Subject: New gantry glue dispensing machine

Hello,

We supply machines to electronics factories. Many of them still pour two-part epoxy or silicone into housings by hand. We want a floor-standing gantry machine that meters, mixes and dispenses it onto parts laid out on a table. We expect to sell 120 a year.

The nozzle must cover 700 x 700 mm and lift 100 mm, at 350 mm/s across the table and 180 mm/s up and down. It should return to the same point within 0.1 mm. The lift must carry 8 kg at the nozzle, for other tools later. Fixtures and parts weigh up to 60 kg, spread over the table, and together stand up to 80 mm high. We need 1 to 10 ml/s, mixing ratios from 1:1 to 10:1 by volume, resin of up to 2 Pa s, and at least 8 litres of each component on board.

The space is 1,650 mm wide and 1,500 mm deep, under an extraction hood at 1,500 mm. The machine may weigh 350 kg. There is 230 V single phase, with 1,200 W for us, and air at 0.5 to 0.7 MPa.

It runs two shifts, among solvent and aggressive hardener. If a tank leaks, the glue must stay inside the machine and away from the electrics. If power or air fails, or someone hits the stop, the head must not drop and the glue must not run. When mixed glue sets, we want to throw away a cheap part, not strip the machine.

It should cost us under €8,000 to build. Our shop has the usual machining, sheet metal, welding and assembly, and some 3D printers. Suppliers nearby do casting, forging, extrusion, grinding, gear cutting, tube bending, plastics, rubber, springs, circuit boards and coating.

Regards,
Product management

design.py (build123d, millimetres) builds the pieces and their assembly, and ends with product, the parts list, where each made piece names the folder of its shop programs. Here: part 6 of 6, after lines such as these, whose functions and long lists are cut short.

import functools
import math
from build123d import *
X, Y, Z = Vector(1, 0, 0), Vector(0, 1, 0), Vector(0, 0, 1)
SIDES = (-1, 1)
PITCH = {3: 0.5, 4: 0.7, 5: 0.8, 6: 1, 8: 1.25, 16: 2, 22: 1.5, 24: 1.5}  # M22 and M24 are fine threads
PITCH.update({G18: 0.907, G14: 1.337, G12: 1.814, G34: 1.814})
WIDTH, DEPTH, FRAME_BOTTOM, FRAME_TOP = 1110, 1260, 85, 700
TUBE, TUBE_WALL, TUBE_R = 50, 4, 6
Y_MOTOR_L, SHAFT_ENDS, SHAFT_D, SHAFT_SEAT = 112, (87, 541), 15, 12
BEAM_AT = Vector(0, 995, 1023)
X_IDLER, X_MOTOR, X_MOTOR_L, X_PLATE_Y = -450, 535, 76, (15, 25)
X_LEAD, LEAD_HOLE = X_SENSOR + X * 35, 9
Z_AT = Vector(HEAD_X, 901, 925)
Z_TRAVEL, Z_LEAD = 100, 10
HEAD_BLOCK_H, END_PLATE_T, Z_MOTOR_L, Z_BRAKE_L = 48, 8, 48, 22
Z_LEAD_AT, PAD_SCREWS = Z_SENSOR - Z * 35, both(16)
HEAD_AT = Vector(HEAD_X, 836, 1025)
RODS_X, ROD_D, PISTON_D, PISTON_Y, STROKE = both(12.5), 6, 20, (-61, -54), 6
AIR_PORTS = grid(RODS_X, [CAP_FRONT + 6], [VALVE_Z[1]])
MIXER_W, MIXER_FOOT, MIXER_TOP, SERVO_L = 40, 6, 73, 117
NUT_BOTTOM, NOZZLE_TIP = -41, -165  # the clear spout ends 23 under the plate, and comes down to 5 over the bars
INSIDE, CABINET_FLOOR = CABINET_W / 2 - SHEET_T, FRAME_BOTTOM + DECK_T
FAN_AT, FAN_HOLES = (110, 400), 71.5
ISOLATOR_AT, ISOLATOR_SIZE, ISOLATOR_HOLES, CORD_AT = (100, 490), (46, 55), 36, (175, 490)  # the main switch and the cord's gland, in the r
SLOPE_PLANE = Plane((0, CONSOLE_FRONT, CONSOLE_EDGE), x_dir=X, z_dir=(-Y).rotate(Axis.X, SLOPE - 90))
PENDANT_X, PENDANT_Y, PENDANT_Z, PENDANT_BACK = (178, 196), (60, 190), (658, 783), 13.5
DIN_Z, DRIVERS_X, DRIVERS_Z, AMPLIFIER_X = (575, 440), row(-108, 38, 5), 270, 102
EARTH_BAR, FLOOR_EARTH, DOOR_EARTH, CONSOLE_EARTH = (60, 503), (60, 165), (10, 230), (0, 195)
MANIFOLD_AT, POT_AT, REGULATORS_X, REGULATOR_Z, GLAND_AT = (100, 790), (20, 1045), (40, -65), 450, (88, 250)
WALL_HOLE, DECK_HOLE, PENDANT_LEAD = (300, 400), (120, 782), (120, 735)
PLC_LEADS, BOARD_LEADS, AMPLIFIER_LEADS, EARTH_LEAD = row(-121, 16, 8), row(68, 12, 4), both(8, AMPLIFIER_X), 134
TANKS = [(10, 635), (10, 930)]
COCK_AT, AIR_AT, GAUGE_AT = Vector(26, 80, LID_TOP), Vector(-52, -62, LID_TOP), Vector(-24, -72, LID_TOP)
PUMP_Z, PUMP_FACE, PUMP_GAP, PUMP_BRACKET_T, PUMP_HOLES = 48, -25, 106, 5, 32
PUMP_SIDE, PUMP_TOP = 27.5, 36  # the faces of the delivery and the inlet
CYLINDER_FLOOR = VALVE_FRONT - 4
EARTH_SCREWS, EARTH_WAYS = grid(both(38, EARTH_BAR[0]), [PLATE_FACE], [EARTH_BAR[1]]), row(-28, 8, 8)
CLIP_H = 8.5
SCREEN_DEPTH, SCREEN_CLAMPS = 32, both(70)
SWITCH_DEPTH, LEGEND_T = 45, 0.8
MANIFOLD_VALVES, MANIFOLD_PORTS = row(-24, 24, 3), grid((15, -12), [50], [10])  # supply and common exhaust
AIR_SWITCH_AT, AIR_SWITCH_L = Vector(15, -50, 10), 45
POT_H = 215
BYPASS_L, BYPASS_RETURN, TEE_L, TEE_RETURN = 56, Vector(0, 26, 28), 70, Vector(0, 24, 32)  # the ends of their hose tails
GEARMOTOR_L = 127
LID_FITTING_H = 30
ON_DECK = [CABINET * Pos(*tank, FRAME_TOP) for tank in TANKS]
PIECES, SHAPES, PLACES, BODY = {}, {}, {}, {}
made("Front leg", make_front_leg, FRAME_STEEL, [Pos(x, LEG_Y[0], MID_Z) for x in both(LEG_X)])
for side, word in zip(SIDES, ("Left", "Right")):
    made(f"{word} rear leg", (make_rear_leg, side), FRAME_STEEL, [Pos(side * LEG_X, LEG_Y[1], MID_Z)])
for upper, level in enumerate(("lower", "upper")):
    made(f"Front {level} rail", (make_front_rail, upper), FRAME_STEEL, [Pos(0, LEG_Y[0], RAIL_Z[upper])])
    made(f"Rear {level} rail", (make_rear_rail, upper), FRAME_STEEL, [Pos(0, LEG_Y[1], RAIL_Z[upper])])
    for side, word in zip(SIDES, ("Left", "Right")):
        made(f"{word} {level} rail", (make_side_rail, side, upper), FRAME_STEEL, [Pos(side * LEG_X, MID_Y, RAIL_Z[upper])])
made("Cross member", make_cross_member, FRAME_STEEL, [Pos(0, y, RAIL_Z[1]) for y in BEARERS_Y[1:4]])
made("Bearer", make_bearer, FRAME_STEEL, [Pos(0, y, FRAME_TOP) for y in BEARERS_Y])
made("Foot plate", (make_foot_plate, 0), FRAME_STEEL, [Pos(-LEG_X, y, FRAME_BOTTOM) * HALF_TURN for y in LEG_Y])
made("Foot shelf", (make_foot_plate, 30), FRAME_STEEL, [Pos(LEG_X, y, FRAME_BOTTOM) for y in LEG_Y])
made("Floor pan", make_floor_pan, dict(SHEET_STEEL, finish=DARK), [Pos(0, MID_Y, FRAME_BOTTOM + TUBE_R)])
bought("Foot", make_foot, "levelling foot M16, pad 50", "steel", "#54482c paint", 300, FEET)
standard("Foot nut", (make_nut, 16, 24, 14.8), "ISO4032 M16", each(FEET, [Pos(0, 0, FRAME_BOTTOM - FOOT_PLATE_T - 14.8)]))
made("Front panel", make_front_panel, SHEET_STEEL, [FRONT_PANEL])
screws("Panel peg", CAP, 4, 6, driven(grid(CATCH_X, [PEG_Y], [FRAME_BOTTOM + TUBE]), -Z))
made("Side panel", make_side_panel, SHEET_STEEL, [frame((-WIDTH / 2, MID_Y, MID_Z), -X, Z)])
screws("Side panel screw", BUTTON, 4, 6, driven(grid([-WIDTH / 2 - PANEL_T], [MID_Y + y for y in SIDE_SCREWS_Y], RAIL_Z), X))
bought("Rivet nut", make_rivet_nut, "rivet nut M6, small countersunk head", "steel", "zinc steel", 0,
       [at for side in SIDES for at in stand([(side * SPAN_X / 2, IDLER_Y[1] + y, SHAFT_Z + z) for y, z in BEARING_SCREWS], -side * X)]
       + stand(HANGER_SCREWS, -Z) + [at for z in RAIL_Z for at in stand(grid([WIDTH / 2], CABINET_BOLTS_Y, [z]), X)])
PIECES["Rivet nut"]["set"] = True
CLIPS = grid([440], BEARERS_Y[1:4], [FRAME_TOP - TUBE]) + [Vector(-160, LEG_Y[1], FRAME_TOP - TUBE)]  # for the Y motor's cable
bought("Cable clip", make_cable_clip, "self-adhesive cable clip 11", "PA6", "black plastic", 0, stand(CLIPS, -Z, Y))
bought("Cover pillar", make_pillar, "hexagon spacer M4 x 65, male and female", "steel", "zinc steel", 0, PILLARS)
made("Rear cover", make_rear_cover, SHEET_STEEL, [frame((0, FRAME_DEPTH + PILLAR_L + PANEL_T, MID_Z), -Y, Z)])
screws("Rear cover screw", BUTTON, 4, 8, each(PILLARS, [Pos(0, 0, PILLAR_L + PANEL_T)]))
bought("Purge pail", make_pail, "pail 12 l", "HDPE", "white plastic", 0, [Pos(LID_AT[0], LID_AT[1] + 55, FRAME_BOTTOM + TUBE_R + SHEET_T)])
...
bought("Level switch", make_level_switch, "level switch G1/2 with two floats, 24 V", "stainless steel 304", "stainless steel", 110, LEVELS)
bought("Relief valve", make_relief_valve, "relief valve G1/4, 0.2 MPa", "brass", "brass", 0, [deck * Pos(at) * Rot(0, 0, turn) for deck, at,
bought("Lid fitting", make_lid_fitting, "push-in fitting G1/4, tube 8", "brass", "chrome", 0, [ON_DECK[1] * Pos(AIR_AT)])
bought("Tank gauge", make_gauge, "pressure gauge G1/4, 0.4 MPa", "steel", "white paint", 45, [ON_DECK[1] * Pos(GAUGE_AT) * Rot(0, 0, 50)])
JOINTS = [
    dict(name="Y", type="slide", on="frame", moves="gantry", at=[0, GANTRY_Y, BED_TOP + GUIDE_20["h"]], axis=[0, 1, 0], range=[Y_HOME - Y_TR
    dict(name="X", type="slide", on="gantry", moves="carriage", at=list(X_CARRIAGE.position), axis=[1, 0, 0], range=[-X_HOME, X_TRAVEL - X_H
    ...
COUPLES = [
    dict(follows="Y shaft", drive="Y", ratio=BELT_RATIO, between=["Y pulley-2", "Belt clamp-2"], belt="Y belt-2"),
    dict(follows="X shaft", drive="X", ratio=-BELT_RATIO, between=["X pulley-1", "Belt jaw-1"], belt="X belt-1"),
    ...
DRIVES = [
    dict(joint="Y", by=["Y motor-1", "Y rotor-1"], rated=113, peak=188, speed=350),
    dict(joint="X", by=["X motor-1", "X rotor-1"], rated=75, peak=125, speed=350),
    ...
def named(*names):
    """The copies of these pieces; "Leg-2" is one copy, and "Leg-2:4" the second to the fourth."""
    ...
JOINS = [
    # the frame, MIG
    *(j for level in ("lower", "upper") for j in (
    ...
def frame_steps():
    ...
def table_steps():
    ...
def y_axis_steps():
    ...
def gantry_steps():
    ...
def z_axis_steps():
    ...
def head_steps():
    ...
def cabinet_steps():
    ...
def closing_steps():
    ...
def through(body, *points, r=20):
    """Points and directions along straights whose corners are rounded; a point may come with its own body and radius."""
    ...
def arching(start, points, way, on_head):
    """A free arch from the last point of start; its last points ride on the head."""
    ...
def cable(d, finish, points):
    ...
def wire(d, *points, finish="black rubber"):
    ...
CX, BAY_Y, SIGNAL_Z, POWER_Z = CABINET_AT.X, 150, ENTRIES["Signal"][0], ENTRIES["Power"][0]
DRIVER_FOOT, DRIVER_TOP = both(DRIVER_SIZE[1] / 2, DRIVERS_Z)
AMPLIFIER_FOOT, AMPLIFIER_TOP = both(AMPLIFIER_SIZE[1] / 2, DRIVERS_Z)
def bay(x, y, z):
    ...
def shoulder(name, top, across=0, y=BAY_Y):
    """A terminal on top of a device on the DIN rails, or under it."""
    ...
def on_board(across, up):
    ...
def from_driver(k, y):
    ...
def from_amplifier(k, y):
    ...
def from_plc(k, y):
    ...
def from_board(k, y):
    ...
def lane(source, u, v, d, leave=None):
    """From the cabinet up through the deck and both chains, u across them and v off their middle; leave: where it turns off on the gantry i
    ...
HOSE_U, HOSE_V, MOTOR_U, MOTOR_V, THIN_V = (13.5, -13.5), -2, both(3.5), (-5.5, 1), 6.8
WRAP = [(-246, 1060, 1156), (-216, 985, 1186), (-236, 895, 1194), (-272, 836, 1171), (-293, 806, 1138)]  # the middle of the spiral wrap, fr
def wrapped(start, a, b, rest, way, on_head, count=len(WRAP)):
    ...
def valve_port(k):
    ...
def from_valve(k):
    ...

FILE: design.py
def cables():
    black, white, braid, blue, clear = "black rubber", "white plastic", "#8f897c paint", "#2f6fc0 plastic", "#cfd6d2 plastic"
    air = [HEAD_AT + p + Z * 15 for p in AIR_PORTS]
    hose = [(at * Pos(0, 50, 16)).position for at in ELBOWS]
    flush, pot = (FLUSH_AT * Pos(0, 18, 14)).position, bay(*POT_AT, CABINET_FLOOR + POT_H + 18)
    z_socket = lambda length: (Z_MOTOR_AT * Pos(-26, 0, 8 - length)).position
    servo_socket = lambda length: (SERVO_AT * Pos(-25, 0, 14 - length)).position
    x_socket, y_socket = (X_MOTOR_AT * Pos(-33, 0, 14 - X_MOTOR_L)).position, (Y_MOTOR_AT * Pos(-33, 0, 14 - Y_MOTOR_L)).position
    y_sensor, x_sensor, z_sensor = ((at * Pos(0, -12.5, 2.75)).position for at in SENSORS)
    x_hole, z_hole, clipped = BEAM_AT + X_LEAD, Z_AT + Z_LEAD_AT, FRAME_TOP - TUBE - CLIP_H
    lid_air, lid_cock = (ON_DECK[1] * Pos(AIR_AT + Z * LID_FITTING_H)).position, (ON_DECK[0] * Pos(COCK_AT + Z * COCK_H)).position
    deck_hole, (air_in, exhaust) = bay(*DECK_HOLE, 0), ((MANIFOLD * Pos(p + Y * 14)).position for p in MANIFOLD_PORTS)
    wall_y, wall_z = WALL_HOLE
    supply, passed_on, taken = ((at * Pos(x, 0, 25)).position for at, x in ((REGULATORS[0], -41), (REGULATORS[0], 41), (REGULATORS[1], -41)))
    main, (upper, lower) = (REGULATORS[0] * Pos(0, 0, -14)).position, ((Y_FITTING * Pos(0, y, 34)).position for y in (6, -6))
    clip_x, rear_clip_x = CLIPS[0].X, CLIPS[-1].X
    vent, pendant_gland, gland = (at.position for at in GLANDS)
    air_switch = (AIR_SWITCH * Pos(0, 0, AIR_SWITCH_L)).position
    # Glue runs in braided PTFE hose of bore 10 to the chains' end, and from a crimped reducer there in a whip of bore 5.
    # That hose and the pumps' return hoses have a liner that is smooth inside and convoluted outside, for bends down to R25; a plain liner would kink.
    # 10 ml/s of a 2 Pa s resin need 0.3 MPa in the hose and 0.7 MPa in the whip.
    glue = [lane([(at * Pos(0, 0, BYPASS_L)).position], u, HOSE_V, 13) for at, u in zip(BYPASSES, HOSE_U)]
    lines = [
        # glue and air to the head
        *(cable(13, braid, points) for points in glue),
        cable(8, braid, arching(glue[0][-1:], [(-278, 1055, 1162), (-282, 985, 1245), (-302, 885, 1312), (-344, 835, 1268), (-359, 818, 1166), hose[0]], -Z, 2)),
        cable(8, braid, arching(glue[1][-1:], [(-221, 1060, 1150), (-172, 955, 1180), (-194, 895, 1203), (-249, 842, 1184), (-268, 819, 1131), hose[1]], -Z, 2)),
        *(cable(4, white, wrapped(lane(from_valve(k), u, THIN_V, 4), 2 * side, 3, [air[k] + Vector(8 - 3 * side, 12, 38), air[k]], -Z, 2)) for k, (side, u) in enumerate(zip(SIDES, (-18, -13)))),
        cable(4, white, wrapped(lane([pot - X * 30, pot + Vector(-30, 0, 30)], -8, THIN_V, 4), 3, -2, [flush + Vector(-16, -40, 55), flush + Vector(0, -8, 22), flush], -Z, 3)),
        cable(20, "#dfe2e8 plastic", arching([["carriage", Vector(WRAP[0]), Vector(0.6, -0.75, 0.28)]], WRAP[1:], Vector(-0.4, -0.5, -0.75), 0)),
        # mixer, Z motor, brake and sensor
        cable(6, black, wrapped(lane(from_amplifier(0, 300), MOTOR_U[0], MOTOR_V[0], 6), -2, -3, [(-230, 861, 1161), (-251, 849, 1142), (-274, 839, 1150), servo_socket(SERVO_L - 32)], Vector(-0.8, 0, 0.6), 2, 3)),
        cable(6, black, wrapped(lane(from_amplifier(1, 310), MOTOR_U[0], MOTOR_V[1], 6), 0, -5, [(-231, 864, 1164), (-251, 851, 1150), (-272, 842, 1162), servo_socket(SERVO_L)], Vector(-0.8, 0, 0.6), 2, 3)),
        cable(6, black, arching(lane(from_driver(2, 290), MOTOR_U[1], MOTOR_V[0], 6), [(-269, 1050, 1160), (-252, 960, 1196), (-264, 910, 1214), z_socket(Z_MOTOR_L)], -X, 0)),
        cable(3, "#b9c0cc plastic", wrapped(lane(from_board(0, 320), -2, THIN_V, 3), -3, 4, [(-246, 912, 1198), (-279, 887, 1209), (-290, 885, 1236), (-290, 887, 1261), (-279, 894, 1268),
                                                                                             (-270, 900, 1255), (-277, 901, 1238), z_socket(Z_MOTOR_L + Z_BRAKE_L - 6)], -X, 0, 2)),
        cable(3, black, arching(lane(from_plc(2, 300), 12, THIN_V, 3), [(-280, 1050, 1135), (-272, 965, 1113), (-266, 935, 1092), z_hole + Vector(18, 0, 6)], Vector(-0.7, 0, -0.7), 0)
              + through("carriage", z_hole + X * 8, (z_sensor.X, z_hole.Y, z_hole.Z), z_sensor, r=9)),
        # X motor and sensor
        cable(6, black, lane(from_driver(1, 280), MOTOR_U[1], MOTOR_V[1], 6, lambda y, z: [(450, y, z), (450, y, x_socket.Z), (465, x_socket.Y, x_socket.Z), x_socket])),
        cable(3, black, lane(from_plc(3, 310), 18, THIN_V, 3, lambda y, z: [(465, y, z), (x_hole.X, y - 8, x_hole.Z), (x_hole.X, x_sensor.Y, x_hole.Z), x_sensor])),
        # Y motor and sensor
        wire(6, *from_driver(0, wall_y + 4), bay(DRIVERS_X[0], wall_y + 4, wall_z), (clip_x - 2, wall_y + 4, wall_z), (clip_x - 2, wall_y + 4, clipped),
             (clip_x - 2, 1100, clipped), (rear_clip_x, 1100, clipped), (rear_clip_x, y_socket.Y, clipped), (rear_clip_x, y_socket.Y, 682), (y_socket.X, y_socket.Y, 682), y_socket),
        wire(3, *from_plc(0, wall_y - 4), bay(PLC_LEADS[0], wall_y - 4, wall_z), (clip_x + 3, wall_y - 4, wall_z), (clip_x + 3, wall_y - 4, clipped),
             (clip_x + 3, 1075, clipped), (497, 1075, clipped), (497, 1075, y_sensor.Z), (y_sensor.X, 1075, y_sensor.Z), y_sensor),
        # air: from the works to the regulator, and on to the valves; through the tanks' own regulator to their lids
        wire(8, supply + Vector(40, 50, -90), supply + Vector(40, 0, -50), supply + X * 40, supply, finish=blue), wire(8, passed_on, taken, finish=blue),
        wire(8, main, (main.X, 1140, REGULATOR_Z), (air_in.X, 1140, REGULATOR_Z - 40), (air_in.X, 1140, 250), (air_in.X, 890, 250), (air_in.X, 890, air_in.Z), air_in, finish=blue),
        wire(6, valve_port(2), valve_port(2) + Z * 165, pot + Vector(30, 0, 41), pot + X * 30, finish=blue),
        cable(8, black, through("frame", upper, (upper.X, 1090, upper.Z), (deck_hole.X, 1090, upper.Z), (deck_hole.X, deck_hole.Y + 4, upper.Z), (deck_hole.X, deck_hole.Y + 4, 800),
                                dict(at=(805, 775, 905), r=90), dict(at=lid_air + Z * 75, r=60), lid_air, r=45)),
        wire(8, lower, (lower.X, 1090, lower.Z), (deck_hole.X, 1090, lower.Z), (deck_hole.X, deck_hole.Y - 4, lower.Z), (deck_hole.X, deck_hole.Y - 4, 790), (800, 720, 895), lid_cock + Z * 32, lid_cock),
        # the valves' exhaust takes the solvent pot's vapour out of the cabinet, to the works' extraction
        wire(8, exhaust, (exhaust.X, 890, exhaust.Z), (exhaust.X, 890, vent.Z), vent + Y * 70, finish=blue),
        wire(3, *from_plc(1, 250), (860, 250, SIGNAL_Z), (860, 670, SIGNAL_Z), air_switch - Y * 25, air_switch)]
    for k in range(len(TANKS)):
        motor, sensor, level = (GEARMOTORS[k] * Pos(-33, 0, 14 - GEARMOTOR_L)).position, (PUMPS[k] * Pos(PUMP_SIDE + 52, 0, PUMP_FACE)).position, (LEVELS[k] * Pos(0, 0, -9)).position
        spill, back = (BYPASSES[k] * Pos(BYPASS_RETURN)).position, (TEES[k] * Pos(TEE_RETURN)).position
        lines += [  # suction hose, return hose, pump motor, pressure sensor and level switch
            cable(22, clear, through("frame", (OUTLETS[k] * Pos(0, 0, OUTLET_VALVE_H + 88)).position, (TEES[k] * Pos(0, 0, TEE_L)).position)),
            wire(10, spill, (spill.X, spill.Y, back.Z), back, finish=braid),
            wire(6, *from_driver(3 + k, 335 - 10 * k), (800 + 12 * k, 335 - 10 * k, 225), (800 + 12 * k, motor.Y, 225), (800 + 12 * k, motor.Y, motor.Z), motor),
            wire(3, *from_plc(4 + k, 268 - 8 * k), (850 + 5 * k, 268 - 8 * k, SIGNAL_Z), (850 + 5 * k, sensor.Y, sensor.Z), sensor),
            wire(3, *from_plc(6 + k, 235), bay(PLC_LEADS[6 + k], 235, 300), (level.X + 12 * k, 280, 300), (level.X, level.Y, 300), level)]
    for k, y in enumerate(MANIFOLD_VALVES):  # solenoids
        coil = (MANIFOLD * Pos(15, y, 62)).position
        lines.append(wire(3, *from_board(1 + k, 340), (coil.X, 370, 200 + 6 * k), (coil.X, coil.Y, 245 + 8 * k), coil))
    ways = [(EARTH_BAR_AT * Pos(x, -4.5, 4)).position for x in EARTH_WAYS]
    floor_tag, door_tag, console_tag, frame_tag = ((at * Pos(0, 0, 0.4)).position for at in EARTH_TAGS)
    stop_foot, pendant_x = (STOP * Pos(0, 0, -SWITCH_DEPTH)).position, CX + sum(PENDANT_X) / 2
    button_feet = [(at * Pos(0, 0, -SWITCH_DEPTH)).position for at in BUTTONS]
    plc, relay = (functools.partial(shoulder, name, True) for name in ("PLC", "Safety relay"))
    isolator = lambda x, up=0: bay(x, ISOLATOR_AT[0] + ISOLATOR_SIZE[0] / 2, ISOLATOR_AT[1] + up)
    behind = ways[0].Y

    def hop(d, a, b, z, finish=black):
        return wire(d, a, (a.X, a.Y, z), (b.X, b.Y, z), b, finish=finish)

    def down(d, at, way, b, z, y=60):
        """From the console down in front of the upper rail."""
        turn = at + way * 12
        return wire(d, at, turn, (turn.X, y + 40, 690), (b.X, y, 660), (b.X, y, z), (b.X, b.Y, z), b)

    def earth(way, z, x, y, *points):
        """From one way of the earth bar up to z, and across to x and y."""
        return through("frame", ways[way], (ways[way].X, behind, z), bay(x, y, z), *points, r=10)

    def earth_supply(way, name, y, z):
        at = shoulder(name, True, -8, y)
        return earth(way, 520, EARTH_BAR[0] + EARTH_WAYS[way], y, bay(4, y, 520), bay(4, y, z), (at.X, y, z), at)
    green, red, into, breaker = "#7fae2a plastic", "#b02a20 plastic", -SLOPE_PLANE.z_dir, shoulder("Breaker", False, 4)
    switched, to_supply = shoulder("Contactor", False, 16, 128), shoulder("Motor supply", False, 30, 90)
    lines += [
        # mains, in leads of 1.5 mm2; the cord's sheath ends at the main switch, and its earth core runs on from there to the bar
        wire(7, gland + X * 70, bay(130, gland.Y, gland.Z), isolator(130)),
        wire(7, isolator(breaker.X - CX, 10), (breaker.X, breaker.Y, ISOLATOR_AT[1] + 10), breaker),
        hop(7, shoulder("Breaker", True, 8, 138), shoulder("Logic supply", True, 8, 138), 672), hop(7, shoulder("Breaker", True, -8), shoulder("Contactor", True), 645),
        hop(7, switched, to_supply, 488), hop(7, shoulder("Contactor", False, 5, 142), bay(AMPLIFIER_X, 142, AMPLIFIER_TOP), 370),
        # earth
        *(cable(3, green, points) for points in (
            earth_supply(0, "Motor supply", 165, 650), earth_supply(1, "Logic supply", 158, 656),
            earth(2, 520, EARTH_BAR[0] + EARTH_WAYS[2], 176, bay(48, 176, 360), bay(AMPLIFIER_X + 12, 176, 360), bay(AMPLIFIER_X + 12, 176, AMPLIFIER_TOP)),
            earth(3, 529, 146, behind, bay(146, behind, 690), bay(146, behind, 800), console_tag + Vector(25, 0, -4), console_tag + Vector(4.5, 0, -1.2)),
            earth(4, 525, 142, behind, bay(142, behind, 130), (door_tag.X - 25, 70, 130), (door_tag.X - 15, 40, 180)) + through("door", door_tag + Vector(-4, 4, -18), door_tag + Vector(-1.2, 0, -4.5)),
            earth(5, 521, 138, behind, bay(138, behind, 110), floor_tag + Vector(25, 0, 3), floor_tag + Vector(4.5, 0, 1.2)),
            earth(6, 517, EARTH_LEAD, behind, bay(EARTH_LEAD, behind, SIGNAL_Z), bay(EARTH_LEAD, 232, SIGNAL_Z), bay(-80, 244, 120), bay(-80, wall_y, 120), bay(-80, wall_y, wall_z - 6),
                  (frame_tag.X, wall_y, wall_z - 6), (frame_tag.X, wall_y, frame_tag.Z + 2), frame_tag + Vector(0, -4.5, 1.2)),
            earth(7, 518, 122, 165, bay(122, 145, ISOLATOR_AT[1] + 8), isolator(122, 8)))),
        # 48 V and the step signals
        hop(5, shoulder("Motor supply", True, 25, 175), shoulder("Terminal strip", True, 0, 175), 668, red),
        *(hop(4, shoulder("Terminal strip", False, 6 * k - 12, 168), bay(x - 6, 168, DRIVER_TOP), 376 - 5 * k, red) for k, x in enumerate(DRIVERS_X)),
        *(hop(3, shoulder("PLC", False, 18 * k - 60), bay(x + 6, BAY_Y, DRIVER_TOP), 362 - 4 * k) for k, x in enumerate(DRIVERS_X)),
        hop(4, shoulder("PLC", False, 58), bay(AMPLIFIER_X - 10, BAY_Y, AMPLIFIER_TOP), 378),
        # 24 V
        wire(3, shoulder("Logic supply", False, 5, 165), plc(-41, 165), finish=red), hop(3, shoulder("Logic supply", False, 14, 188), relay(0, 188), 502, red),
        hop(4, plc(57, 176), on_board(8, 1), 503),
        *(hop(2, shoulder("Logic supply", False, 14, y), bay(INSIDE - 12, y, FAN_AT[1] + 40), 455, colour) for y, colour in ((107, red), (110, black))),
        # the stop circuit: the button's two channels and the start button to the safety relay; from this to the contactor's coil and mirror contact, the board and the PLC
        down(3, stop_foot - X * 4, -Z, relay(-7, 130), 502), down(3, stop_foot + X * 4, -Z, relay(0, 130), 502), down(3, button_feet[0] + X * 5, into, relay(7, 130), 502),
        *(wire(3, relay(x, 150), shoulder("Contactor", False, DEVICES["Safety relay"][1] + x - DEVICES["Contactor"][1])) for x in (0, 7)),
        hop(3, relay(7, 185), on_board(-28, 1), 500, red), hop(3, shoulder("Safety relay", False, -4, 185), shoulder("PLC", False, 50, 185), 379),
        # console
        down(6, (SCREEN * Pos(0, 0, -SCREEN_DEPTH - 6)).position, into, plc(-50, 135), 510),
        *(down(3, at, into, plc(6 * k, 135), 500) for k, at in enumerate(button_feet)),
        down(3, (BUZZER * Pos(0, 0, -SWITCH_DEPTH)).position, -Z, on_board(31, -1), 395, 55),
        # the pendant's lead hangs in a loop behind its holder
        wire(5, (pendant_x, PENDANT_Y[1], pendant_gland.Z), (pendant_x, 212, pendant_gland.Z), (pendant_x, 212, 200), (pendant_x, 262, 200), (pendant_x, 262, pendant_gland.Z),
             (pendant_gland.X, 262, pendant_gland.Z), (pendant_gland.X, 170, pendant_gland.Z), bay(135, 120, 700), bay(135, 50, 660), bay(135, 50, 505), (plc(25).X, 50, 505), plc(25, 135) + Z * 20, plc(25, 135))]
    return lines

def copies(name):
    make, *sizes = SHAPES[name]
    return [place * make(*sizes) for place in PLACES[name]]


def entry(name):
    """A piece as the product lists it, with the threads that it has."""
    make, *sizes = SHAPES[name]
    threads = [{"male": f.get("male", False), "d": f["tap"], "pitch": f.get("pitch", PITCH[f["tap"]]), "from": list(f["at"]), "to": list(f["at"] + f["along"] * f["thread"])}
               for f in make.features[tuple(sizes)] if "tap" in f]
    return dict(PIECES[name], threads=threads) if threads else PIECES[name]


if __name__ == "__main__":
    assembly = Compound(children=[
        *copies("Front leg"),  # Front leg
        *copies("Left rear leg"),  # Left rear leg
        *copies("Right rear leg"),  # Right rear leg
        *copies("Front lower rail"),  # Front lower rail
        *copies("Rear lower rail"),  # Rear lower rail
        *copies("Left lower rail"),  # Left lower rail
        *copies("Right lower rail"),  # Right lower rail
        *copies("Front upper rail"),  # Front upper rail
        *copies("Rear upper rail"),  # Rear upper rail
        *copies("Left upper rail"),  # Left upper rail
        *copies("Right upper rail"),  # Right upper rail
        *copies("Cross member"),  # Cross member
        *copies("Bearer"),  # Bearer
        *copies("Foot plate"),  # Foot plate
        *copies("Foot shelf"),  # Foot shelf
        *copies("Floor pan"),  # Floor pan
        *copies("Foot"),  # Foot
        *copies("Foot nut"),  # Foot nut
        *copies("Front panel"),  # Front panel
        *copies("Panel peg"),  # Panel peg
        *copies("Side panel"),  # Side panel
        *copies("Side panel screw"),  # Side panel screw
        *copies("Rivet nut"),  # Rivet nut
        *copies("Cable clip"),  # Cable clip
        *copies("Cover pillar"),  # Cover pillar
        *copies("Rear cover"),  # Rear cover
        *copies("Rear cover screw"),  # Rear cover screw
        *copies("Purge pail"),  # Purge pail
        *copies("Table backing"),  # Table backing
        *copies("Backing screw"),  # Backing screw
        *copies("Table skin"),  # Table skin
        *copies("Skin screw"),  # Skin screw
        *copies("Purge lid"),  # Purge lid
        *copies("Fixture bar"),  # Fixture bar
        *copies("Slot nut"),  # Slot nut
        *copies("Bar screw"),  # Bar screw
        *copies("Rail bed"),  # Rail bed
        *copies("Bed screw"),  # Bed screw
        *copies("Y rail"),  # Y rail
        *copies("Y rail screw"),  # Y rail screw
        *copies("Y block"),  # Y block
        *copies("Y carriage"),  # Y carriage
        *copies("Y carriage screw"),  # Y carriage screw
        *copies("Belt clamp"),  # Belt clamp
        *copies("Clamp screw"),  # Clamp screw
        *copies("Y stop"),  # Y stop
        *copies("Y stop screw"),  # Y stop screw
        *copies("Y buffer"),  # Y buffer
        *copies("Front fork"),  # Front fork
        *copies("Fork washer"),  # Fork washer
        *copies("Fork screw"),  # Fork screw
        *copies("Jack screw"),  # Jack screw
        *copies("Rear block"),  # Rear block
        *copies("Rear block screw"),  # Rear block screw
        *copies("Idler"),  # Idler
        *copies("Idler sleeve"),  # Idler sleeve
        *copies("Roller"),  # Roller
        *copies("Roller sleeve"),  # Roller sleeve
        *copies("Idler screw"),  # Idler screw
        *copies("Bearing plate"),  # Bearing plate
        *copies("Bearing plate screw"),  # Bearing plate screw
        *copies("Shaft bearing outer ring"),  # Shaft bearing outer ring
        *copies("Shaft bearing inner ring"),  # Shaft bearing inner ring
        *copies("Shaft bracket"),  # Shaft bracket
        *copies("Flange bearing"),  # Flange bearing
        *copies("Bearing insert"),  # Bearing insert
        *copies("Flange screw"),  # Flange screw
        *copies("Insert set screw"),  # Insert set screw
        *copies("Cross shaft"),  # Cross shaft
        *copies("Y pulley"),  # Y pulley
        *copies("Y coupling"),  # Y coupling
        *copies("Y shaft set screw"),  # Y shaft set screw
        *copies("Y motor set screw"),  # Y motor set screw
        *copies("Y motor bracket"),  # Y motor bracket
        *copies("Y bracket screw"),  # Y bracket screw
        *copies("Shaft bracket screw"),  # Shaft bracket screw
        *copies("Y motor"),  # Y motor
        *copies("Y rotor"),  # Y rotor
        *copies("Y motor screw"),  # Y motor screw
        *copies("Y belt"),  # Y belt
        *copies("End cap"),  # End cap
        *copies("Rail cover"),  # Rail cover
        *copies("Rail cover screw"),  # Rail cover screw
        *copies("Left upright"),  # Left upright
        *copies("Right upright"),  # Right upright
        *copies("Upright dowel"),  # Upright dowel
        *copies("Upright screw"),  # Upright screw
        *copies("Beam"),  # Beam
        *copies("Beam screw"),  # Beam screw
        *copies("X rail"),  # X rail
        *copies("X rail screw"),  # X rail screw
        *copies("X block"),  # X block
        *copies("X buffer"),  # X buffer
        *copies("X idler screw"),  # X idler screw
        *copies("X motor plate"),  # X motor plate
        *copies("Motor plate screw"),  # Motor plate screw
        *copies("X bearing housing"),  # X bearing housing
        *copies("X bearing outer ring"),  # X bearing outer ring
        *copies("X bearing inner ring"),  # X bearing inner ring
        *copies("X pulley shaft"),  # X pulley shaft
        *copies("X coupling"),  # X coupling
        *copies("X motor"),  # X motor
        *copies("X rotor"),  # X rotor
        *copies("X motor screw"),  # X motor screw
        *copies("X pulley"),  # X pulley
        *copies("X set screw"),  # X set screw
        *copies("X shaft set screw"),  # X shaft set screw
        *copies("X belt"),  # X belt
        *copies("X carriage"),  # X carriage
        *copies("X carriage screw"),  # X carriage screw
        *copies("Belt jaw"),  # Belt jaw
        *copies("Jaw screw"),  # Jaw screw
        *copies("Jaw plate"),  # Jaw plate
        *copies("Jaw plate screw"),  # Jaw plate screw
        *copies("Beam cover"),  # Beam cover
        *copies("Beam cover screw"),  # Beam cover screw
        *copies("End housing"),  # End housing
        *copies("Housing end"),  # Housing end
        *copies("Housing screw"),  # Housing screw
        *copies("Home sensor"),  # Home sensor
        *copies("Sensor pad"),  # Sensor pad
        *copies("Sensor screw"),  # Sensor screw
        *copies("Z sensor screw"),  # Z sensor screw
        *copies("Pad screw"),  # Pad screw
        *copies("X tray"),  # X tray
        *copies("X tray screw"),  # X tray screw
        *copies("Tray nut"),  # Tray nut
        *copies("Chain bracket"),  # Chain bracket
        *copies("Chain bracket screw"),  # Chain bracket screw
        *copies("Chain arm"),  # Chain arm
        *copies("Chain arm screw"),  # Chain arm screw
        *copies("Y chain run"),  # Y chain run
        *copies("Y chain bend"),  # Y chain bend
        *copies("X chain run"),  # X chain run
        *copies("X chain bend"),  # X chain bend
        *copies("Y chain screw"),  # Y chain screw
        *copies("Chain screw"),  # Chain screw
        *copies("Z channel"),  # Z channel
        *copies("Wing screw"),  # Wing screw
        *copies("Channel dowel"),  # Channel dowel
        *copies("Z rail"),  # Z rail
        *copies("Z rail screw"),  # Z rail screw
        *copies("Z block"),  # Z block
        *copies("Z slider"),  # Z slider
        *copies("Slider screw"),  # Slider screw
        *copies("Ball screw"),  # Ball screw
        *copies("Ball nut"),  # Ball nut
        *copies("Ball nut screw"),  # Ball nut screw
        *copies("Z head block"),  # Z head block
        *copies("Head block screw"),  # Head block screw
        *copies("Z fixed bearing outer ring"),  # Z fixed bearing outer ring
        *copies("Z fixed bearing inner ring"),  # Z fixed bearing inner ring
        *copies("Z keeper screw"),  # Z keeper screw
        *copies("Bearing nut"),  # Bearing nut
        *copies("Z end plate"),  # Z end plate
        *copies("End plate screw"),  # End plate screw
        *copies("Z support bearing outer ring"),  # Z support bearing outer ring
        *copies("Z support bearing inner ring"),  # Z support bearing inner ring
        *copies("Z buffer"),  # Z buffer
        *copies("Z coupling"),  # Z coupling
        *copies("Z set screw"),  # Z set screw
        *copies("Z motor"),  # Z motor
        *copies("Z brake"),  # Z brake
        *copies("Z brake lid"),  # Z brake lid
        *copies("Z rotor"),  # Z rotor
        *copies("Z motor screw"),  # Z motor screw
        *copies("Head plate"),  # Head plate
        *copies("Head plate screw"),  # Head plate screw
        *copies("Valve body"),  # Valve body
        *copies("Valve screw"),  # Valve screw
        *copies("Valve dowel"),  # Valve dowel
        *copies("Passage plug"),  # Passage plug
        *copies("Shut-off seal"),  # Shut-off seal
        *copies("Valve seat"),  # Valve seat
        *copies("Rod seal"),  # Rod seal
        *copies("Cylinder dowel"),  # Cylinder dowel
        *copies("Cylinder block"),  # Cylinder block
        *copies("Valve spring"),  # Valve spring
        *copies("Valve rod"),  # Valve rod
        *copies("Piston seal"),  # Piston seal
        *copies("Cap seal"),  # Cap seal
        *copies("Cylinder cap"),  # Cylinder cap
        *copies("Tie screw"),  # Tie screw
        *copies("Suck-back screw"),  # Suck-back screw
        *copies("Sealing washer"),  # Sealing washer
        *copies("Suck-back nut"),  # Suck-back nut
        *copies("Air fitting"),  # Air fitting
        *copies("Inlet elbow"),  # Inlet elbow
        *copies("Flush cock"),  # Flush cock
        *copies("Flush knob"),  # Flush knob
        *copies("Shaft seal"),  # Shaft seal
        *copies("Mixer housing"),  # Mixer housing
        *copies("Mixer housing screw"),  # Mixer housing screw
        *copies("Mixer bearing outer ring"),  # Mixer bearing outer ring
        *copies("Mixer bearing inner ring"),  # Mixer bearing inner ring
        *copies("Mixer keeper screw"),  # Mixer keeper screw
        *copies("Mixer shaft"),  # Mixer shaft
        *copies("Mixer coupling"),  # Mixer coupling
        *copies("Mixer set screw"),  # Mixer set screw
        *copies("Mixer motor"),  # Mixer motor
        *copies("Mixer encoder"),  # Mixer encoder
        *copies("Mixer rotor"),  # Mixer rotor
        *copies("Servo screw"),  # Servo screw
        *copies("Mixing tube"),  # Mixing tube
        *copies("Mixing blades"),  # Mixing blades
        *copies("Tube nut"),  # Tube nut
        *copies("Front shell"),  # Front shell
        *copies("Rear shell"),  # Rear shell
        *copies("Cabinet floor"),  # Cabinet floor
        *copies("Deck"),  # Deck
        *copies("Partition"),  # Partition
        *copies("Console box"),  # Console box
        *copies("Console strip"),  # Console strip
        *copies("Console lug"),  # Console lug
        *copies("Cabinet bolt"),  # Cabinet bolt
        *copies("Door block"),  # Door block
        *copies("Door"),  # Door
        *copies("Hinge washer"),  # Hinge washer
        *copies("Hinge pin"),  # Hinge pin
        *copies("Magnet catch"),  # Magnet catch
        *copies("Catch screw"),  # Catch screw
        *copies("Pull"),  # Pull
        *copies("Pull end"),  # Pull end
        *copies("Access panel"),  # Access panel
        *copies("Clinch nut"),  # Clinch nut
        *copies("Pump foot nut"),  # Pump foot nut
        *copies("Floor nut"),  # Floor nut
        *copies("Tank nut"),  # Tank nut
        *copies("Deck nut"),  # Deck nut
        *copies("Console nut"),  # Console nut
        *copies("Access screw"),  # Access screw
        *copies("Y tray"),  # Y tray
        *copies("Y tray screw"),  # Y tray screw
        *copies("Console plate"),  # Console plate
        *copies("Console screw"),  # Console screw
        *copies("Touchscreen"),  # Touchscreen
        *copies("Screen glass"),  # Screen glass
        *copies("Screen clamp"),  # Screen clamp
        *copies("Screen screw"),  # Screen screw
        *copies("Start switch"),  # Start switch
        *copies("Start button"),  # Start button
        *copies("Pause switch"),  # Pause switch
        *copies("Pause button"),  # Pause button
        *copies("Mode switch"),  # Mode switch
        *copies("Mode button"),  # Mode button
        *copies("Stop switch"),  # Stop switch
        *copies("Stop button"),  # Stop button
        *copies("Legend plate"),  # Legend plate
        *copies("Buzzer"),  # Buzzer
        *copies("Switch nut"),  # Switch nut
        *copies("Pendant holder"),  # Pendant holder
        *copies("Holder screw"),  # Holder screw
        *copies("Teach pendant"),  # Teach pendant
        *copies("Pendant back"),  # Pendant back
        *copies("Electrical plate"),  # Electrical plate
        *copies("Plate standoff"),  # Plate standoff
        *copies("Plate screw"),  # Plate screw
        *copies("Upper DIN rail"),  # Upper DIN rail
        *copies("Lower DIN rail"),  # Lower DIN rail
        *copies("DIN rail screw"),  # DIN rail screw
        *copies("Logic supply"),  # Logic supply
        *copies("Motor supply"),  # Motor supply
        *copies("Contactor"),  # Contactor
        *copies("Terminal strip"),  # Terminal strip
        *copies("Breaker"),  # Breaker
        *copies("PLC"),  # PLC
        *copies("Safety relay"),  # Safety relay
        *copies("End bracket"),  # End bracket
        *copies("Stepper driver"),  # Stepper driver
        *copies("Servo amplifier"),  # Servo amplifier
        *copies("Driver screw"),  # Driver screw
        *copies("Earth bar"),  # Earth bar
        *copies("Earth bar screw"),  # Earth bar screw
        *copies("Earth stud"),  # Earth stud
        *copies("Earth washer"),  # Earth washer
        *copies("Earth nut"),  # Earth nut
        *copies("Earth screw"),  # Earth screw
        *copies("Board standoff"),  # Board standoff
        *copies("Output board"),  # Output board
        *copies("Board screw"),  # Board screw
        *copies("Fan"),  # Fan
        *copies("Fan screw"),  # Fan screw
        *copies("Main switch"),  # Main switch
        *copies("Main switch handle"),  # Main switch handle
        *copies("Main switch screw"),  # Main switch screw
        *copies("Gland"),  # Gland
        *copies("Gland nut"),  # Gland nut
        *copies("Wall grommet"),  # Wall grommet
        *copies("Deck grommet"),  # Deck grommet
        *copies("Riser trim"),  # Riser trim
        *copies("Signal grommet"),  # Signal grommet
        *copies("Power grommet"),  # Power grommet
        *copies("Channel grommet"),  # Channel grommet
        *copies("Trough grommet"),  # Trough grommet
        *copies("Beam grommet"),  # Beam grommet
        *copies("Air regulator"),  # Air regulator
        *copies("Tank regulator"),  # Tank regulator
        *copies("Y fitting"),  # Y fitting
        *copies("Regulator screw"),  # Regulator screw
        *copies("Valve bar"),  # Valve bar
        *copies("Solenoid valves"),  # Solenoid valves
        *copies("Air switch"),  # Air switch
        *copies("Manifold screw"),  # Manifold screw
        *copies("Solvent pot"),  # Solvent pot
        *copies("Pot screw"),  # Pot screw
        *copies("Pump bar"),  # Pump bar
        *copies("Pump bracket"),  # Pump bracket
        *copies("Pump foot screw"),  # Pump foot screw
        *copies("Gear pump"),  # Gear pump
        *copies("Pump shaft"),  # Pump shaft
        *copies("Pump motor"),  # Pump motor
        *copies("Pump motor shaft"),  # Pump motor shaft
        *copies("Pump screw"),  # Pump screw
        *copies("Pump coupling"),  # Pump coupling
        *copies("Pump set screw"),  # Pump set screw
        *copies("Pressure sensor"),  # Pressure sensor
        *copies("Bypass valve"),  # Bypass valve
        *copies("Suction tee"),  # Suction tee
        *copies("Tank shell"),  # Tank shell
        *copies("Tank flange"),  # Tank flange
        *copies("Tank bottom"),  # Tank bottom
        *copies("Tank socket"),  # Tank socket
        *copies("Tank collar"),  # Tank collar
        *copies("Collar screw"),  # Collar screw
        *copies("Bolt lug"),  # Bolt lug
        *copies("Swing bolt"),  # Swing bolt
        *copies("Pivot screw"),  # Pivot screw
        *copies("Eye nut"),  # Eye nut
        *copies("Lid gasket"),  # Lid gasket
        *copies("Resin lid"),  # Resin lid
        *copies("Hardener lid"),  # Hardener lid
        *copies("Fill valve"),  # Fill valve
        *copies("Fill valve lever"),  # Fill valve lever
        *copies("Outlet valve"),  # Outlet valve
        *copies("Outlet valve lever"),  # Outlet valve lever
        *copies("Air cock"),  # Air cock
        *copies("Air cock lever"),  # Air cock lever
        *copies("Funnel neck"),  # Funnel neck
        *copies("Funnel"),  # Funnel
        *copies("Y filter"),  # Y filter
        *copies("Level switch"),  # Level switch
        *copies("Relief valve"),  # Relief valve
        *copies("Lid fitting"),  # Lid fitting
        *copies("Tank gauge"),  # Tank gauge
    ])

    product = {
        "name": "ZCX-SZ700 gantry glue dispenser",
        "yearly": 120,
        "pieces": {name: entry(name) for name in PIECES},
        "bodies": {body: [copy for copy in BODY if BODY[copy] == body] for body in dict.fromkeys(BODY.values())},
        "joins": JOINS,
        "joints": JOINTS,
        "stops": [{"joint": name, "at": at, "between": [f"Valve rod-{k}", stop]} for k, name in enumerate(ROD_BODIES, 1) for at, stop in ((0, f"Suck-back screw-{k}"), (STROKE, "Cylinder block-1"))]
        + [{"joint": "door", "at": 0, "between": ["Door-1", "Magnet catch-3"]}],
        "couples": COUPLES,
        "springs": [{"copy": f"Valve spring-{k}", "from": [name, list((at * Pos(0, 0, PISTON_Y[1])).position)], "to": ["head", list((at * Pos(0, 0, CYLINDER_FLOOR)).position)]}
                    for k, (name, at) in enumerate(zip(ROD_BODIES, VALVE_AXES), 1)],
        "drives": DRIVES,
        "tools": [{"on": "Mixing tube-1", "at": list(HEAD_AT + Z * NOZZLE_TIP), "payload_kg": 8}],
        # Rails:
        #   230 V, 1200 W: mains cord, gland, lockable main switch, 10 A earth-leakage breaker; it feeds the logic supply, and through the contactor the motor supply and the servo amplifier.
        #     All of its leads are 1.5 mm2 and all of its terminals finger-safe (IP20).
        #   48 V, 10 A: motor supply, fused terminal strip, five 5.6 A stepper drivers.
        #   24 V, 2.5 A: logic supply; PLC, touchscreen, pendant, fan, sensors and safety relay; through the relay the contactor's coil and the output board.
        # Loads and inputs:
        #   Y motor (4.2 A): driver 1, through the left wall and under the table. X motor (3 A): driver 2, through the Y chain. Z motor (2 A): driver 3, through both chains.
        #   Pump motors (3 A): drivers 4 and 5, through the partition. Mixer motor (1.1 A, 3.3 A peak) and its encoder: servo amplifier, through both chains.
        #   Z brake (0.17 A): output board, through both chains. Three solenoids (0.13 A) and the buzzer: output board. Fan (0.08 A): logic supply.
        #   Home sensors, level switches, pressure sensors, air switch, start, pause, mode and the safety relay's break contact: PLC inputs, each by its own lead.
        #   Stop button: its two break contacts are the safety relay's two channels. The relay drops the contactor, which cuts all drives, and the output board, so the brake falls in and the valves shut.
        #     Releasing the button restarts nothing: the relay resets only by the start button's second contact, in series with the contactor's mirror contact.
        #     The PLC hears of the stop, ends its program and clears its outputs; it lifts the brake only once the drivers report ready, and then homes the axes.
        #   Earth: the cord's third core goes to the earth bar; from there a lead each goes to both supplies, the amplifier, the cabinet, the door, the console's plate and the base frame.
        #     The head is earthed from the amplifier, through the mixer motor's cable.
        "cables": cables(),
        "order": frame_steps() + table_steps() + y_axis_steps() + gantry_steps() + z_axis_steps() + head_steps() + cabinet_steps() + closing_steps(),
        "show": [
            {"move": {"Y": -300, "X": 110}, "seconds": 1},
            {"move": {"Z": -Z_TRAVEL}, "seconds": 0.6},
            {"move": {"rod A": STROKE, "rod B": STROKE}, "seconds": 0.2},
            {"move": {"Y": -620, "mixer": 1440, "pump A": 300, "pump B": 150}, "seconds": 1, "steady": True},
            {"move": {"X": 560, "mixer": 3240, "pump A": 690, "pump B": 345}, "seconds": 1.3, "steady": True},
            {"move": {"Y": -300, "mixer": 4680, "pump A": 990, "pump B": 495}, "seconds": 1, "steady": True},
            {"move": {"rod A": 0, "rod B": 0, "Z": 0}, "seconds": 0.6},
            {"move": {"Y": 0, "X": 0}, "seconds": 1.6}],
        "carries": [{"on": named("Fixture bar"), "newtons": 200}],
        "spec": {"grams": 300000, "volts": 230, "watts": 1200,
                 "loads": [{"in": shell, "bar": 2} for shell in named("Tank shell")],
                 "flows": [{"of": liquid, "bar": 20, "in": list((at * Pos(0, 47, 16)).position), "out": list(HEAD_AT + Z * (NOZZLE_TIP + 4)), "open": {rod: STROKE}, "shut": {rod: 0}, "bore": 1.2}
                           for liquid, at, rod in zip(("epoxy resin", "hardener"), ELBOWS, ROD_BODIES)]},
    }
